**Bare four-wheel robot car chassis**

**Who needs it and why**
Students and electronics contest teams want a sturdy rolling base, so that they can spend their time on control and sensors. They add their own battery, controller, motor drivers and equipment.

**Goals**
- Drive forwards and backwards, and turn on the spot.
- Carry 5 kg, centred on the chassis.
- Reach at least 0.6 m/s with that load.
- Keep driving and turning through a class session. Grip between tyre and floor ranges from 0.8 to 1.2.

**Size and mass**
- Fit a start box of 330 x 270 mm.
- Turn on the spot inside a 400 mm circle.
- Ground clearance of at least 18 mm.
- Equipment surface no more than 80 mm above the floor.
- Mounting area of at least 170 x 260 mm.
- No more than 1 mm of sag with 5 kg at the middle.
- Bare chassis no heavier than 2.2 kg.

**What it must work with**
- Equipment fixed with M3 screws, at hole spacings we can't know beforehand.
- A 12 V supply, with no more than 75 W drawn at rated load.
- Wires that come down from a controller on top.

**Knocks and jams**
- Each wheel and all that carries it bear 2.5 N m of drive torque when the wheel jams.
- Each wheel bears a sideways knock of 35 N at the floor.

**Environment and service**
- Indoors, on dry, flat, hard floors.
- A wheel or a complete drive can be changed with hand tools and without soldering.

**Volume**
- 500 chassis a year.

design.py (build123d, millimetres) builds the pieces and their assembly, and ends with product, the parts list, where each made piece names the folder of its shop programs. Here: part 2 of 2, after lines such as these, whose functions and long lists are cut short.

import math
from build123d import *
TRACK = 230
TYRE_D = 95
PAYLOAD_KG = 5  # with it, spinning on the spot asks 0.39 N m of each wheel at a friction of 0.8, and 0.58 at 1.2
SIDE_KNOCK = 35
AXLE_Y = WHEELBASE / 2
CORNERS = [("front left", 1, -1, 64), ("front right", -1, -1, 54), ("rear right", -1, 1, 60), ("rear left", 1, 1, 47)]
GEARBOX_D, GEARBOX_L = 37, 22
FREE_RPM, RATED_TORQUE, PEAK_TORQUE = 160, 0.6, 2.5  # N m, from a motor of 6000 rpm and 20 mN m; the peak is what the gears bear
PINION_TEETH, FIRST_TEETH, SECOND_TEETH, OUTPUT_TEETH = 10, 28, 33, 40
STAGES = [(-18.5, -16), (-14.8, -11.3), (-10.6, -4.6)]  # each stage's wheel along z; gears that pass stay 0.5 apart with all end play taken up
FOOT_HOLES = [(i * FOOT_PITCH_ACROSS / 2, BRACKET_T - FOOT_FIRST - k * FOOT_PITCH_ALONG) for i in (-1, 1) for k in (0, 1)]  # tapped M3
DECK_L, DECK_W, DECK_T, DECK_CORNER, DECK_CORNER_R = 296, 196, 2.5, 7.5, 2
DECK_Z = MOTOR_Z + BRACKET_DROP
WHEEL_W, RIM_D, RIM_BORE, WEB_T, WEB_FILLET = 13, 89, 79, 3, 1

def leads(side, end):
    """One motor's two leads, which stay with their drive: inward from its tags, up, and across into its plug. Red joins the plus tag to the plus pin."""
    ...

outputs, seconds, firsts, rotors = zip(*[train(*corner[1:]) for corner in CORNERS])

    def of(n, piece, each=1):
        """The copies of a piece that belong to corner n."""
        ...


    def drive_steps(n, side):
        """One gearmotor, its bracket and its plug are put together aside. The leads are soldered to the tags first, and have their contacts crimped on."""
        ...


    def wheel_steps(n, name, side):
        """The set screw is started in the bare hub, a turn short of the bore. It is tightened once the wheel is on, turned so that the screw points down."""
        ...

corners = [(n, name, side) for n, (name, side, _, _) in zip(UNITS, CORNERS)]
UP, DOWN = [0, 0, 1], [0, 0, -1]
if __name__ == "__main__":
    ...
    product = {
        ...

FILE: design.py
        "joints": [{"name": f"{name} {part}", "type": "hinge", "on": "chassis", "moves": f"{name} {part}", "at": list((places[n - 1] * Pos(Z=z)).position), "axis": [1, 0, 0]}
                   for n, name, _ in corners
                   for part, places, z in (("wheel", outputs, 0), ("second gear", seconds, STAGES[1][1]), ("first gear", firsts, STAGES[0][1]), ("rotor", rotors, -GEARBOX_L))],
        "couples": [{"follows": f"{name} {fast}", "drive": f"{name} {slow}", "ratio": -teeth / PINION_TEETH, "between": [f"{pinion}-{n}", f"{gear}-{n}"]}
                    for n, name, _ in corners
                    for fast, slow, teeth, pinion, gear in (("second gear", "wheel", OUTPUT_TEETH, "Second gear", "Output gear"),
                                                            ("first gear", "second gear", SECOND_TEETH, "First gear", "Second gear"),
                                                            ("rotor", "first gear", FIRST_TEETH, "Motor pinion", "First gear"))],
        "drives": [{"joint": f"{name} wheel", "by": [f"Motor can-{n}", f"Rotor stack-{n}"], "rated": RATED_TORQUE, "peak": PEAK_TORQUE, "speed": FREE_RPM * 6, "brake": False} for n, name, _ in corners],
        "tools": [{"on": "Deck-1", "at": [0, 0, DECK_Z + DECK_T], "payload_kg": PAYLOAD_KG}],
        "carries": [{"on": ["Deck-1"], "newtons": round(PAYLOAD_KG * 9.81)}],
        "rolls": {"along": [0, -1, 0], "wheels": [[f"{name} wheel", f"Tyre-{n}"] for n, name, _ in corners]},
        # The chassis is sold bare. Its one rail is 12 V from the user's battery, 6.2 A at rated load and 23 A for a moment when all four
        # motors start, through the user's 20 A fuse, latching stop switch and four H-bridges, whose leads come down through the deck's
        # cable hole over each axle.
        #   bridges 1 and 4, left:                   Plug-1 and Plug-4, then a red and a black lead to each one's motor
        #   bridges 2 and 3, right, driven reversed: Plug-2 and Plug-3, the same
        # Each bridge gives 1.56 A rated and is limited to 5.7 A, which its plug and 0.5 mm2 leads bear and which keeps a jammed wheel's
        # gears at their 2.5 N m. It falls back to 1.56 A after half a second at the limit, in which the winding (1.3 ohm) warms by 5 K.
        # Each has a time-lag fuse of its own, T2A, which opens within 10 s at the limit; whether a warm winding
        # stays below 155 C until then is to be tested. The wiring sheet in the box asks for these limits and fuses.
        # There is no brake, encoder, sensor or fan.
        "cables": [lead for _, side, end, _ in CORNERS for lead in leads(side, end)],
        "order": [
            {"put": ["Deck-1"]},
            {"put": of(1, "Slotted strip", 2), "from": UP, "travel": 20},
            {"put": of(1, "Strip screw", 4), "from": UP, "travel": 20},
            {"put": of(1, "Strip washer", 4), "from": DOWN, "travel": 20},
            {"put": of(1, "Strip nut", 4), "from": DOWN, "travel": 20},
            *[step for n, name, side in corners for step in (
                {"group": f"{name} drive", "steps": drive_steps(n, side)},
                {"put": [f"@{name} drive"], "from": DOWN, "travel": 20},
                {"put": of(n, "Deck screw", len(FOOT_HOLES)), "from": UP, "travel": 20})],
            *[step for corner in corners for step in wheel_steps(*corner)],
        ],
        "show": [{"move": {"roll": 300}, "seconds": 2}, {"move": {"roll": -150}, "seconds": 2.5}, {"move": {"roll": 0}, "seconds": 1.5}],
        "spec": {"size": [TRACK + WHEEL_W, DECK_L, TYRE_D], "volts": 12, "watts": 75,
                 "loads": [*[{"joint": f"{name} wheel", "newton_metres": PEAK_TORQUE} for _, name, _ in corners],
                           {"on": "Tyre-1", "newtons": SIDE_KNOCK, "way": [1, 0, 0], "at": [TRACK / 2, -AXLE_Y, 0]}],
                 "grams": 2000},
    }
